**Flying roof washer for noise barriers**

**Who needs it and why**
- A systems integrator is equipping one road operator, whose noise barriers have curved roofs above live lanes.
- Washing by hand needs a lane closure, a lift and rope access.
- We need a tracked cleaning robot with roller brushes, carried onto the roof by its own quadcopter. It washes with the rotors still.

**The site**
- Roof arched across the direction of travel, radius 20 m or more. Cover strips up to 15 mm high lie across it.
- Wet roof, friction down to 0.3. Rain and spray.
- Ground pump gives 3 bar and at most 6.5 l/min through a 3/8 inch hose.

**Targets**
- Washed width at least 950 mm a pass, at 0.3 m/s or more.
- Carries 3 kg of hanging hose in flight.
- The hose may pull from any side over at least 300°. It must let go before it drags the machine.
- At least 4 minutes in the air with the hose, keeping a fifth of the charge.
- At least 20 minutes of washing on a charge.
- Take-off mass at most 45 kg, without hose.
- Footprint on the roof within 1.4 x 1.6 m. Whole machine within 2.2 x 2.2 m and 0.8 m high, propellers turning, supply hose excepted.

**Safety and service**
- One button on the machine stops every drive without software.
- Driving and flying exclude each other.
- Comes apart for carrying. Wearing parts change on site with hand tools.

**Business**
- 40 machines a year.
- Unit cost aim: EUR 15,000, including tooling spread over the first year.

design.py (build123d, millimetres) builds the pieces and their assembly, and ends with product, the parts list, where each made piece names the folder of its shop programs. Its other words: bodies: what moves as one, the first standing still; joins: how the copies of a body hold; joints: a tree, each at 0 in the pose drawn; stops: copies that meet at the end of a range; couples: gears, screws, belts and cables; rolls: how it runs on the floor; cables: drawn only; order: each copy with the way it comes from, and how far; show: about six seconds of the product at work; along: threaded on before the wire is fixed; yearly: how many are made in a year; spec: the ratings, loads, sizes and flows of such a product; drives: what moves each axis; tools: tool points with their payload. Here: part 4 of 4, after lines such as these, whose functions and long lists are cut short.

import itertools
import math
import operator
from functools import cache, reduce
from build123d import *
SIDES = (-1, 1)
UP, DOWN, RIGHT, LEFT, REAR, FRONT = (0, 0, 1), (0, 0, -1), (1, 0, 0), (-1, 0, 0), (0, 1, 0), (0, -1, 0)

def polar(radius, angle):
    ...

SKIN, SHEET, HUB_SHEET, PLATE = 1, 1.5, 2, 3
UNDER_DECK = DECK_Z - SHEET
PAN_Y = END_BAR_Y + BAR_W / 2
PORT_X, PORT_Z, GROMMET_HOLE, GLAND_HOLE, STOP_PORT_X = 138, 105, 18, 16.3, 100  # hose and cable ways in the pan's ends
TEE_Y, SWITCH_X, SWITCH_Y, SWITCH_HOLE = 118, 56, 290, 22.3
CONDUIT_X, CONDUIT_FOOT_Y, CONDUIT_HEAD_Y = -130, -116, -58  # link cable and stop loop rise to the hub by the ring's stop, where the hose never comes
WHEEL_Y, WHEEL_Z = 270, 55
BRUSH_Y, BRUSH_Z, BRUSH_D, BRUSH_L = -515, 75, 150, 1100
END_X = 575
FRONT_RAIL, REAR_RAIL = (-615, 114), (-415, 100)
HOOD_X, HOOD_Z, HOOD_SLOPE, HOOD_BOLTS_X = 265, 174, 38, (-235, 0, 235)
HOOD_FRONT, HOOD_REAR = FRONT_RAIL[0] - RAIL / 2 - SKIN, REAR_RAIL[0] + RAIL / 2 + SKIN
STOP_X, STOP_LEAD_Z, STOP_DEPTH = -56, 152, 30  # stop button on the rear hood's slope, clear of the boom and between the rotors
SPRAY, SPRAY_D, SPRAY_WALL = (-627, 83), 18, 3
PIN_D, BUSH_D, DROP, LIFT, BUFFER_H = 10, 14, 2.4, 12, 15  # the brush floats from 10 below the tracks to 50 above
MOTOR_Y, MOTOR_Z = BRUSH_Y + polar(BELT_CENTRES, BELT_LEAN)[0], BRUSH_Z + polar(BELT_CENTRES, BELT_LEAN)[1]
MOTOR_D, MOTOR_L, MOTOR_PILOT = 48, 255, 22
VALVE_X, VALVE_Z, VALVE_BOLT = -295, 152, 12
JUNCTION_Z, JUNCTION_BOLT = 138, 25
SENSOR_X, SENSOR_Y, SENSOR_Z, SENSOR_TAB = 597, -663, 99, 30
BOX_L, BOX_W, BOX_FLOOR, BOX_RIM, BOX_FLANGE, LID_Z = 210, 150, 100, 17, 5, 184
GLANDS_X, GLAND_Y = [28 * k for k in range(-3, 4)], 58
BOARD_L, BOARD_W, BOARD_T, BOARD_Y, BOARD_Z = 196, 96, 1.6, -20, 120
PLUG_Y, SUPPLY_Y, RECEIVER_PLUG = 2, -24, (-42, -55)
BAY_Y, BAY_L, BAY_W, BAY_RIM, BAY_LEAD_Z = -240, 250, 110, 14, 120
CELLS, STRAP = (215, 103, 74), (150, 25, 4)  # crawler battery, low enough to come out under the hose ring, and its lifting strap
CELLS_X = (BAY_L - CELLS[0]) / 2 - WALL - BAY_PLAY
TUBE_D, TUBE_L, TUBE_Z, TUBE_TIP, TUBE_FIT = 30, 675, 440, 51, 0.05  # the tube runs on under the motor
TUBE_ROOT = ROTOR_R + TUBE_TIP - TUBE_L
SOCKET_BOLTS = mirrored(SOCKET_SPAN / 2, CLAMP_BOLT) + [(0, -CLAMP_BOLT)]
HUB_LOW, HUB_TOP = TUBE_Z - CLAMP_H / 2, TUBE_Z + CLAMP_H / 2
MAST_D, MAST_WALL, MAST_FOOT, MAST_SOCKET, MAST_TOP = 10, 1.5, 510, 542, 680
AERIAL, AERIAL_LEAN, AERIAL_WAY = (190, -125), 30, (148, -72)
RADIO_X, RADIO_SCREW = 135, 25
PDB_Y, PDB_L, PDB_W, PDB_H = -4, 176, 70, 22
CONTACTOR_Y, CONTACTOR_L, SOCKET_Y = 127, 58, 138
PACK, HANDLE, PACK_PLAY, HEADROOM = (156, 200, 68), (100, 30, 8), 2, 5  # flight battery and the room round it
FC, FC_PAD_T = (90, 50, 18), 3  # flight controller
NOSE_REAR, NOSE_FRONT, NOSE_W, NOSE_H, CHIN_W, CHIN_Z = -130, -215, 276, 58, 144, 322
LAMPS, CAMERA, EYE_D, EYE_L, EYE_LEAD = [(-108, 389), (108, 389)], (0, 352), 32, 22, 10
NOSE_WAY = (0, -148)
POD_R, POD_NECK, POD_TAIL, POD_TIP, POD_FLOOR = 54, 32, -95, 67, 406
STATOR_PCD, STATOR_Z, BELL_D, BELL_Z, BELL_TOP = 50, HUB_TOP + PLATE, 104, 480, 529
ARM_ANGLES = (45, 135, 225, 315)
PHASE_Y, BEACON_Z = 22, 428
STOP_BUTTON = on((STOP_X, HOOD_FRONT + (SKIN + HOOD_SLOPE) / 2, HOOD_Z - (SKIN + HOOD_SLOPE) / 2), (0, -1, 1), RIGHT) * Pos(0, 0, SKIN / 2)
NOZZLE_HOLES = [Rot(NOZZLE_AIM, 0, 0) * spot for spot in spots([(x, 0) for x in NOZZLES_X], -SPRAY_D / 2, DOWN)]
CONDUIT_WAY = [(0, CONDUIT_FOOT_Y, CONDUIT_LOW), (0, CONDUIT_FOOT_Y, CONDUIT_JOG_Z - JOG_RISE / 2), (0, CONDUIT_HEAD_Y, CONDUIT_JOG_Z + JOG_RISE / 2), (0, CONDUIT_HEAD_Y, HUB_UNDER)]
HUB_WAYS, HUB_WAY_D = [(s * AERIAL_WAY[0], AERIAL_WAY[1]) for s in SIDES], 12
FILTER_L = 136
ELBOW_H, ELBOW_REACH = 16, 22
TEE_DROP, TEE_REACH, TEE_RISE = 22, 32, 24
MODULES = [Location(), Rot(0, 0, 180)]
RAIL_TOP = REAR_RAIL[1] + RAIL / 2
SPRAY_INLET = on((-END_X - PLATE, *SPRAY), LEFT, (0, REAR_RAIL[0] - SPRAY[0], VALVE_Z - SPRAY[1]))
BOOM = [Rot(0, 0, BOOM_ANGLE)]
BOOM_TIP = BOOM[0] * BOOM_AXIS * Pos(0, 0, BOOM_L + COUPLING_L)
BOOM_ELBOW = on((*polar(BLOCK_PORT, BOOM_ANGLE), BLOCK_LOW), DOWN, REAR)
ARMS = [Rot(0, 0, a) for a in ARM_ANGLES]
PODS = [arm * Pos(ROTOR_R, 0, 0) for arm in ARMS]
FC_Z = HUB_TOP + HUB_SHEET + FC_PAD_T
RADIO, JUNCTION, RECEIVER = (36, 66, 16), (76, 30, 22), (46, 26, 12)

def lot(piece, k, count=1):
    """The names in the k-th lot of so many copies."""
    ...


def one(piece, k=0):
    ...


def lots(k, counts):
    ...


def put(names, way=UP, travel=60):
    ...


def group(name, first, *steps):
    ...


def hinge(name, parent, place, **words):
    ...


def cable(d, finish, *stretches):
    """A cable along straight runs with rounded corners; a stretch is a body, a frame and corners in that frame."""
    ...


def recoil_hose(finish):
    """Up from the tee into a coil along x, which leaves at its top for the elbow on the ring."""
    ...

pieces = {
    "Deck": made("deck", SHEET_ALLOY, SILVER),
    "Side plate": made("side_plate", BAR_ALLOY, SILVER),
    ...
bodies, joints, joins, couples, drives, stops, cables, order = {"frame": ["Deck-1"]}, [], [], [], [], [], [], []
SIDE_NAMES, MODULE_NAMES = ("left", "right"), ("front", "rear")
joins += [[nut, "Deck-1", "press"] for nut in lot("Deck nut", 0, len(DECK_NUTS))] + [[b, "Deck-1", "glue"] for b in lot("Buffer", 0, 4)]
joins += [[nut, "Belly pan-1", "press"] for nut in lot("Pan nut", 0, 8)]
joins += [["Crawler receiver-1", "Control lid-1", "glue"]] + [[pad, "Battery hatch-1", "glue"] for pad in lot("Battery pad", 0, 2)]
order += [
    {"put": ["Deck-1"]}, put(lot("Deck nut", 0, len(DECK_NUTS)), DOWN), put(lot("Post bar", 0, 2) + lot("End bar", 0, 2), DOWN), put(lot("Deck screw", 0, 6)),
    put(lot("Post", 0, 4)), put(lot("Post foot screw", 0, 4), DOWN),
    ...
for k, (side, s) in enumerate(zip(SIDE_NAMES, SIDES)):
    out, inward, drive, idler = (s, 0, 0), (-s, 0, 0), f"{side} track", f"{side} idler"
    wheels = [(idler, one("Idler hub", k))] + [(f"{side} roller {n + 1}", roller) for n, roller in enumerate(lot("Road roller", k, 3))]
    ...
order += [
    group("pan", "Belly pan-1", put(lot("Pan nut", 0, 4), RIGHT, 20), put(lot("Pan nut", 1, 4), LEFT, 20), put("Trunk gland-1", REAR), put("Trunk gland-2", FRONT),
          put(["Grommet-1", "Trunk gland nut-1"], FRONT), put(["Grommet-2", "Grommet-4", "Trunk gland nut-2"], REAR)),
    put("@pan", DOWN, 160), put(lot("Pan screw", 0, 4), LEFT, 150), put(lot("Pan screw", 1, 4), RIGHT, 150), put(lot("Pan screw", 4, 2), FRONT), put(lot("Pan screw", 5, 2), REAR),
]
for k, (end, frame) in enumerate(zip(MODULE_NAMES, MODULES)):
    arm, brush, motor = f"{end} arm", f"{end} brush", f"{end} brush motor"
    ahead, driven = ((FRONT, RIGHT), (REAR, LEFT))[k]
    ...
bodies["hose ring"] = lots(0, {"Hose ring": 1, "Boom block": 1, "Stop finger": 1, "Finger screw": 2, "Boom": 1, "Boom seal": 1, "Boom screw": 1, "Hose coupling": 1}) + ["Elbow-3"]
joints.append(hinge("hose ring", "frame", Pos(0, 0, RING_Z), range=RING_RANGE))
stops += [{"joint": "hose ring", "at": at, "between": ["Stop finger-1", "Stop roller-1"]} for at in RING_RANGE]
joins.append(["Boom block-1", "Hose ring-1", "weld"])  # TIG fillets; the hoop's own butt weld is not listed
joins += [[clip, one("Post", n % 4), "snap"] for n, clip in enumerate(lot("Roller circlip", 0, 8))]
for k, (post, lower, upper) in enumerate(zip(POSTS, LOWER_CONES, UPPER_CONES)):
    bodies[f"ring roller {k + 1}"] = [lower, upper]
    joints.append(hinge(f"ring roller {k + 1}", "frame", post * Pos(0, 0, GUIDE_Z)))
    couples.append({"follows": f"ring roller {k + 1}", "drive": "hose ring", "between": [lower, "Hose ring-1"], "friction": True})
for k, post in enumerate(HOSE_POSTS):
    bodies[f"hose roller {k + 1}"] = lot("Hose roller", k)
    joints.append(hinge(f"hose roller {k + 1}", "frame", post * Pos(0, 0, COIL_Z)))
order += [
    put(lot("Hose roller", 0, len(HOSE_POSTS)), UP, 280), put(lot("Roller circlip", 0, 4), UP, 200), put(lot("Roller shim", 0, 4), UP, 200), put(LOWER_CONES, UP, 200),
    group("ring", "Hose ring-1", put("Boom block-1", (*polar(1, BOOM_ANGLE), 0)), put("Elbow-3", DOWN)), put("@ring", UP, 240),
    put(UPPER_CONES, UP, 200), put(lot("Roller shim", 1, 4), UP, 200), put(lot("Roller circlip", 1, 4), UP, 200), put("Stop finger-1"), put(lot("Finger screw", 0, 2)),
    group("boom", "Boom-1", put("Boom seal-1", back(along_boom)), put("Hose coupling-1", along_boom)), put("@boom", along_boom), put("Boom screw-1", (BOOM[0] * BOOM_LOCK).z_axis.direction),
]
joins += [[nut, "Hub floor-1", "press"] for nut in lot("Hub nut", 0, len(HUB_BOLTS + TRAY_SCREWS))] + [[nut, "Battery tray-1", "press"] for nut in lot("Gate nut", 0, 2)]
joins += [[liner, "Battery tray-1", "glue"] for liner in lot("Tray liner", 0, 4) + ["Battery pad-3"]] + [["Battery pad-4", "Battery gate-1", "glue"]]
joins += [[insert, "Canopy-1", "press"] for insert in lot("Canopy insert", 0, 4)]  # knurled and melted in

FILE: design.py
joins += [[*pair, "glue"] for pair in (("Mast-1", "Canopy-1"), ("Satellite puck-1", "Mast-1"), ("Controller pad-1", "Hub top-1"), ("Flight controller-1", "Controller pad-1"))]
joins.append(["Conduit seal-1", "Conduit-1", "clamp"])
SLIT_BOLTS = [bolt for k in range(4) for bolt, (_, y) in zip(lot("Hub bolt", k, len(SOCKET_BOLTS)), SOCKET_BOLTS) if y > 0]
order += [
    group("nose", "Nose-1", put(lot("Headlamp", 0, 2) + ["Camera-1"], FRONT), put(lot("Eye screw", 0, 3), REAR, 80)),
    group("tray", "Battery tray-1", put(lot("Gate nut", 0, 2), FRONT, 20), put(lot("Tray liner", 0, 4), UP, 90), put("Battery pad-3", REAR, 20)),
    group("hub floor", "Hub floor-1", put(lot("Hub nut", 0, 20), DOWN), put(lot("Hub nut", 5, 4) + lot("Hub spacer", 0, 8)), put(lot("Spacer screw", 0, 8), DOWN),
          put(["Conduit gland-1", "Conduit seal-1"], DOWN), put("Conduit nut-1"), put(lot("Hub grommet", 0, len(HUB_WAYS))),
          put(["Power module-1", "Flight contactor-1"] + lot("Radio module", 0, 2)), put(lot("Module screw", 0, 12), DOWN),
          put(lot("Aerial", 0, 2)), put(lot("Aerial nut", 0, 2), DOWN), put("@tray", DOWN), put(lot("Tray screw", 0, 4), DOWN, 100), put("@nose", DOWN, 110), put(lot("Nose screw", 0, 4)),
          put("Conduit-1", DOWN, 110)),
    put("@hub floor", UP, 300), put(lot("Post head screw", 0, 4)), put(lot("Arm socket", 0, 4)), put("Hub top-1", UP, 120),
    put([bolt for bolt in lot("Hub bolt", 0, 20) if bolt not in SLIT_BOLTS] + lot("Spacer screw", 1, 8), UP, 150),
]
for k, angle in enumerate(ARM_ANGLES):
    rotor, outward, tube, clamps = f"rotor {k + 1}", (*polar(1, angle), 0), one("Arm tube", k), lot("Arm socket", k) + lot("Arm clamp", k, 2)
    bodies[rotor] = lots(k, {"Rotor motor bell": 1, "Propeller cap": 1, "Propeller screw": 4}) + lot(("Propeller CCW", "Propeller CW")[k % 2], k // 2)
    joints.append(hinge(rotor, "frame", PODS[k] * Pos(0, 0, BELL_Z)))
    drives.append({"joint": rotor, "by": [one("Rotor motor stator", k), one("Rotor motor bell", k)], "rated": 8.1, "peak": 10, "speed": 24000})
    joins += [[clamp, tube, "clamp"] for clamp in clamps] + [[one("Beacon", k), one("Pod shell", k), "glue"]]
    pins = lot("Arm pin", k, 3)
    joins += [[*pair, "press"] for pair in zip(pins, clamps)] + [[nut, one("Motor plate", k), "press"] for nut in lot("Pod nut", k, 4)]
    order += [
        group(f"motor {k + 1}", one("Motor plate", k), put(lot("Pod nut", k, 4)), put(lots(k, {"Rotor motor stator": 1, "Rotor motor bell": 1})), put(lot("Stator screw", k, 4), DOWN)),
        group(f"shell {k + 1}", one("Pod shell", k), put(one("Beacon", k), outward)),
        group(f"arm {k + 1}", tube, put(clamps[1:], outward, 110), put(pins[1:]), put(f"@motor {k + 1}"), put(one("Speed controller", k), DOWN), put(lot("Pod bolt", k, 4), DOWN, 90),
              put(f"@shell {k + 1}", DOWN, 80), put(lot("Shell screw", k, 3), UP, 110)),
        put(f"@arm {k + 1}", outward, 160), put(pins[0]),
    ]
order += [
    put(SLIT_BOLTS, UP, 150), put("Controller pad-1", UP, 120), put("Flight controller-1", UP, 120),
    group("canopy", "Canopy-1", put(lot("Canopy insert", 0, 4), DOWN), put("Mast-1"), put("Satellite puck-1")), put("@canopy", UP, 160), put(lot("Canopy screw", 0, 4), DOWN, 30),
    {"put": ["Crawler battery-1"], "path": [[0, 0, 82], [0, -80, 0], [0, 0, 600]]}, group("hatch", "Battery hatch-1", put(lot("Battery pad", 0, 2), DOWN)),
    {"put": ["@hatch"], "path": [[0, 0, 12], [0, -92, 0], [0, 0, 600]]}, put(lot("Hatch screw", 0, 4), UP, 30),
    put("Flight battery-1", REAR, 900), group("gate", "Battery gate-1", put("Battery pad-4", FRONT)), put("@gate", REAR, 650), put(lot("Gate screw", 0, 2), REAR, 30),
    put(lot("Propeller CCW", 0, 2) + lot("Propeller CW", 0, 2), UP, 180), put(lot("Propeller cap", 0, 4), UP, 180), put(lot("Propeller screw", 0, 16), UP, 180),
]

# Rails
#   44.4 V, 148 A hovering and 440 A peak: flight battery - flight contactor - power module - a pair of leads through each arm - speed controller - three phases - rotor motor
#   12 V 3 A and 5 V 2 A from the power module: headlamps, camera, radio modules, flight controller with satellite puck, and over the signal leads the beacons
#   25.6 V, 22 A rated and 42 A peak: crawler battery - main switch - board, 50 A fuse - stop relay - 10 A fuse for each track (6 A peak), 20 A for each brush (14 A peak)
#   25.6 V, 1 A ahead of the relay: stop button with relay coils and precharge, edge sensors, and the 5 V converter for microcontroller and receiver
#   29.2 V, 5 A: charging socket - battery side of the main switch
# The crawler's drivers are in its gearmotors. Each track has one cable from the board: supply, brake, speed, direction and two Hall lines.
# A trunk to each module's junction block carries the brush motor's supply, speed, direction and Hall line, the valve and two edge sensors.
# The stop button cuts all eight drives, without software. Its first contact drops the relay: tracks, brushes and valves lose power and the spring brakes close.
# Its second contact and the main switch's auxiliary contact lie in the flight contactor's stop loop, whose cores are doubled: either one cuts off the rotors.
# The link cable interlocks driving and flying.
# Leads are drawn without their keyed, sealed plugs and without the ties that hold them to rails, hood and pan
WORLD, LEAD_BLACK, LEAD_RED, HOSE = Location(), "black rubber", "red rubber", "#2c2d30 plastic"
PLUG_Z, LOOP_Z, BILGE_Z, TRUNK = BOARD_Z + BOARD_T, 158, 42, 8.5
HOOD_WAY, TEE_Z, INLET_Z, LEAD_Z = HOOD_REAR + JUNCTION[2] / 2, UNDER_DECK - TEE_DROP, VALVE_Z - 16, TUBE_Z - 7
LINK_X, STOP_LOOP_X, LANE_Z, ABREAST = -134, -140, 129, 2  # link cable and stop loop under the deck, and to each side of the conduit's middle


def from_board(gland, plug_y=PLUG_Y):
    """From a plug on the board, over to its gland and down into the chassis."""
    x = GLANDS_X[gland]
    return (x, plug_y, PLUG_Z), (x, plug_y, LOOP_Z), (x, GLAND_Y, LOOP_Z), (x, GLAND_Y, BILGE_Z)


def up_the_conduit(side, lane):
    """From its lane under the deck, beside the other cable, into the hub."""
    x = CONDUIT_X + side * ABREAST
    return (lane, CONDUIT_FOOT_Y + 36, LANE_Z), (x, CONDUIT_FOOT_Y, LANE_Z), *[(x, y, z) for _, y, z in CONDUIT_WAY[1:3]], (x, CONDUIT_HEAD_Y, 447)


def to_stop_button(side):
    """Out of the pan, through a slack loop into the rear hood, and under its top to the button."""
    x, lane, y = STOP_PORT_X + 2.5 * side, STOP_X - 2.5 * side, PAN_Y + 26 - 3 * side
    return (("frame", WORLD, (x, y, PORT_Z), (x, y, 60)), ("rear arm", MODULES[1], (lane, -y, 60), (lane, -y, STOP_LEAD_Z), (lane, HOOD_REAR - 25, STOP_LEAD_Z), (lane, HOOD_REAR - 65, HOOD_Z - 10)),
            ("rear arm", MODULES[1] * STOP_BUTTON, (-2.5 * side, 36, -22), (-2.5 * side, 11, -22)))


cables += [
    cable(TRUNK, LEAD_RED, ("frame", WORLD, (CELLS_X - CELLS[0] / 2, BAY_Y, BAY_LEAD_Z), (-170, BAY_Y, BAY_LEAD_Z), (-170, SWITCH_Y, BAY_LEAD_Z), (-SWITCH_X - 11, SWITCH_Y, BAY_LEAD_Z))),
    cable(TRUNK, LEAD_RED, ("frame", WORLD, *from_board(1, SUPPLY_Y), (-SWITCH_X, 125, BILGE_Z), (-SWITCH_X, 125, 115), (-SWITCH_X, SWITCH_Y - 11, 115))),
    cable(6, LEAD_RED, ("frame", WORLD, (SWITCH_X - 11, SWITCH_Y, 135), (11 - SWITCH_X, SWITCH_Y, 135))),
    cable(4, LEAD_BLACK, ("frame", WORLD, *from_board(5), (STOP_PORT_X + 2.5, 150, BILGE_Z), (STOP_PORT_X + 2.5, 210, PORT_Z)), *to_stop_button(1)),
    cable(4, LEAD_BLACK, ("frame", WORLD, (11 - SWITCH_X, SWITCH_Y, 115), (STOP_PORT_X - 2.5, SWITCH_Y, PORT_Z)), *to_stop_button(-1)),
    cable(3.5, LEAD_BLACK, ("frame", WORLD, (-PDB_W / 2, 135, 432), (-66, 135, 432), (-66, 95, 447), (-95, 66, 447), (CONDUIT_X - ABREAST, 66, 447), *reversed(up_the_conduit(-1, STOP_LOOP_X)),
                            (STOP_LOOP_X, 180, 135), (-SWITCH_X, 240, 135), (-SWITCH_X, SWITCH_Y - 11, 135))),
    *[cable(7, LEAD_BLACK, ("frame", WORLD, *from_board(3 + s), (GLANDS_X[3 + s], 160, BILGE_Z), (s * 42, 205, WHEEL_Z), (s * 42, WHEEL_Y - 27, WHEEL_Z))) for s in SIDES],
    cable(4, LEAD_BLACK, ("frame", WORLD, *from_board(0), (LINK_X, GLAND_Y, BILGE_Z), (LINK_X, GLAND_Y, LANE_Z), *up_the_conduit(1, LINK_X),
                          (CONDUIT_X + ABREAST, 0, 447), (-82, 0, 447), (-82, 0, FC_Z + 10), (-FC[0] / 2, 0, FC_Z + 10))),
    cable(3, LEAD_BLACK, ("frame", WORLD, (-RECEIVER[0] / 2, 0, LID_Z - 8), (RECEIVER_PLUG[0], 0, LID_Z - 8), (*RECEIVER_PLUG, LID_Z - 8), (*RECEIVER_PLUG, PLUG_Z))),
    # Polyurethane recoil hose, 110 long at rest and 1100 drawn out: it stays taut and above the deck as the ring winds it round the rollers on the posts
    recoil_hose(HOSE),
    # The supply hose goes on to the pump on the ground and ends here in the air
    cable(15, "#dcdde0 plastic", ("hose ring", BOOM_TIP, (0, 0, 0), (0, 0, 40)), ("hose ring", BOOM[0], (1215, -15, 270), (1620, 95, 170))),
]
TRUNK_WAYS = [(*from_board(6), (GLANDS_X[6], -30, BILGE_Z), (PORT_X, -130, PORT_Z)), (*from_board(3), (0, 130, BILGE_Z), (-PORT_X, 235, PORT_Z))]
HOSE_WAYS = [((-TEE_REACH, TEE_Y, TEE_Z), (-120, TEE_Y, TEE_Z), (-120, -60, TEE_Z), (-PORT_X, -160, PORT_Z)), ((TEE_REACH, TEE_Y, TEE_Z), (PORT_X, TEE_Y, TEE_Z), (PORT_X, 220, PORT_Z))]
for end, frame, trunk, hose in zip(MODULE_NAMES, MODULES, TRUNK_WAYS, HOSE_WAYS):
    arm, edge, rail_y = f"{end} arm", JUNCTION[0] / 2, REAR_RAIL[0]
    cables += [
        cable(TRUNK, LEAD_BLACK, ("frame", WORLD, *trunk), ("frame", frame, (PORT_X, -PAN_Y - 32, PORT_Z)), (arm, frame, (0, HOOD_WAY, 70), (0, HOOD_WAY, JUNCTION_Z - JUNCTION[1] / 2))),
        cable(10, HOSE, ("frame", WORLD, *hose), ("frame", frame, (-PORT_X, -PAN_Y - 42, PORT_Z)), (arm, frame, (VALVE_X, rail_y + 68, INLET_Z), (VALVE_X, rail_y + 26, INLET_Z))),
        cable(10, HOSE, (arm, frame, (VALVE_X - 20 - FILTER_L, rail_y, VALVE_Z), (-END_X - PLATE - ELBOW_H, rail_y, VALVE_Z)), (arm, frame * SPRAY_INLET, (ELBOW_REACH, 0, ELBOW_H))),
        cable(6, LEAD_BLACK, (arm, frame, (edge, HOOD_WAY, 144), (278, HOOD_WAY, 144), (278, HOOD_WAY, MOTOR_Z), (278, MOTOR_Y, MOTOR_Z), (END_X - MOTOR_L, MOTOR_Y, MOTOR_Z))),
        cable(4, LEAD_BLACK, (arm, frame, (-edge, HOOD_WAY, 144), (-215, HOOD_WAY, 144), (-255, rail_y + 38, 184), (VALVE_X, rail_y + 38, 184), (VALVE_X, rail_y + 17, 184))),
        *[cable(4, LEAD_BLACK, (arm, frame, (s * edge, HOOD_WAY, 130), (s * 120, HOOD_WAY, 130), (s * 220, HOOD_WAY, 117), (s * 345, HOOD_WAY, 117), (s * 375, rail_y, RAIL_TOP + 3), (s * 562, rail_y, RAIL_TOP + 3),
                                (s * 562, BRUSH_Y + 50, 130), (s * 562, FRONT_RAIL[0], 140), (s * SENSOR_X, SENSOR_Y, 140), (s * SENSOR_X, SENSOR_Y, SENSOR_Z + 16))) for s in SIDES],
    ]
for arm, pod, hand in zip(ARMS, PODS, 2 * SIDES):
    start = PDB_W / 2 * math.sqrt(2)
    cables += [cable(d, finish, ("frame", arm, (start - hand * y, y, LEAD_Z + rise), (TUBE_ROOT + 60, y, LEAD_Z + rise)), ("frame", pod, (-120, y, TUBE_Z + 2 + rise), (x, y, TUBE_Z + 2 + rise), (x, y, HUB_LOW)))
               for d, finish, x, y, rise in ((6.5, LEAD_RED, 0, -5.4, 0), (6.5, LEAD_BLACK, 0, 5.4, 0), (3, "white rubber", 8, 5.4, 5.2))]
    cables += [cable(5, LEAD_BLACK, ("frame", pod, (x, PHASE_Y, HUB_LOW), (x, PHASE_Y, STATOR_Z))) for x in (-6, 0, 6)]
    cables.append(cable(3, LEAD_BLACK, ("frame", pod, (10, -4, HUB_LOW), (10, -4, BEACON_Z + 3), (POD_TIP - 12, -4, BEACON_Z + 3))))
for s, finish in zip(SIDES, (LEAD_RED, LEAD_BLACK)):
    x, way = s * AERIAL[0], (s * AERIAL_WAY[0], AERIAL_WAY[1])
    cables += [
        cable(9, finish, ("frame", WORLD, (s * 8, PACK[1] / 2, 390), (s * 8, SOCKET_Y, 390), (s * 8, SOCKET_Y, HUB_LOW))),
        cable(9, finish, ("frame", WORLD, (s * 8, CONTACTOR_Y - CONTACTOR_L / 2, LEAD_Z), (s * 8, PDB_Y + PDB_L / 2, LEAD_Z))),
        cable(4, LEAD_BLACK, ("frame", WORLD, (s * (RADIO_X - RADIO[0] / 2), 0, 428), (s * PDB_W / 2, 0, 428))),
        cable(2.5, LEAD_BLACK, ("frame", WORLD, (x, AERIAL[1], HUB_LOW - 9), (x, AERIAL[1], 401), (*way, 401), (*way, 430), (way[0], -RADIO[1] / 2, 430))),
    ]
for (x, z), lane in zip(LAMPS + [CAMERA], (-10, 10, 0)):
    lead, y = (x, NOSE_FRONT + EYE_L, z + EYE_LEAD), NOSE_WAY[1]
    turns = [(x, -174, lead[2]), (lane, -174, lead[2] - 6), (lane, y, lead[2] - 6)] if x else [(x, y, lead[2])]
    cables.append(cable(3.5, LEAD_BLACK, ("frame", WORLD, lead, *turns, (lane, y, LEAD_Z), (lane, PDB_Y - PDB_L / 2, LEAD_Z))))
cables += [
    cable(5, LEAD_BLACK, ("frame", WORLD, (0, FC[1] / 2, FC_Z + 9), (0, 60, FC_Z + 9), (0, 60, HUB_LOW + PDB_H))),
    cable(4, LEAD_BLACK, ("frame", WORLD, (0, 0, FC_Z + FC[2]), (0, 0, MAST_TOP))),
]

# Water at 3 bar: coupling - boom - block - recoil hose - tee - in each module valve, filter, spray bar and seven nozzles
MOUTHS = [
    (BOOM_TIP * Pos(0, 0, -3), BOOM_ELBOW * Pos(ELBOW_REACH - 3, 0, ELBOW_H), 6),
    *[(frame * SPRAY_INLET * Pos(ELBOW_REACH - 3, 0, ELBOW_H), frame * Pos(0, *SPRAY) * NOZZLE_HOLES[-1] * Pos(0, 0, 9), 1) for frame in MODULES],
]
FLOWS = [{"of": "water", "bar": 3, "in": list(inlet.position), "out": list(outlet.position), "bore": bore} for inlet, outlet, bore in MOUTHS]
ROTORS_TURN = {f"rotor {k + 1}": (1800, -1800)[k % 2] for k in range(4)}
product = {
    "name": "Flying roof-cleaning crawler",
    "yearly": 40,
    "pieces": pieces,
    "bodies": bodies,
    "joins": joins,
    "joints": joints,
    "stops": stops,
    "couples": couples,
    "drives": drives,
    "rolls": {"along": list(FRONT), "wheels": [[f"{side} track", *lot("Pulley half", k, 2)] for k, side in enumerate(SIDE_NAMES)]},
    "tools": [{"on": "Hose coupling-1", "at": list(BOOM_TIP.position), "payload_kg": 3}],
    "cables": cables,
    "order": order,
    "show": [
        {"move": ROTORS_TURN, "seconds": 1.5},
        {"move": {"roll": 200, "front brush": -1080, "rear brush": -1080, "front arm": LIFT, "hose ring": 25}, "seconds": 1.5, "steady": True},
        {"move": {"roll": 400, "front brush": -2160, "rear brush": -2160, "front arm": 0, "rear arm": LIFT, "hose ring": 50}, "seconds": 1.5, "steady": True},
        {"move": {"roll": 600, "front brush": -3240, "rear brush": -3240, "rear arm": 0, "hose ring": -40}, "seconds": 1.5, "steady": True},
    ],
    "spec": {"grams": 40800, "volts": 44.4, "flows": FLOWS},
}
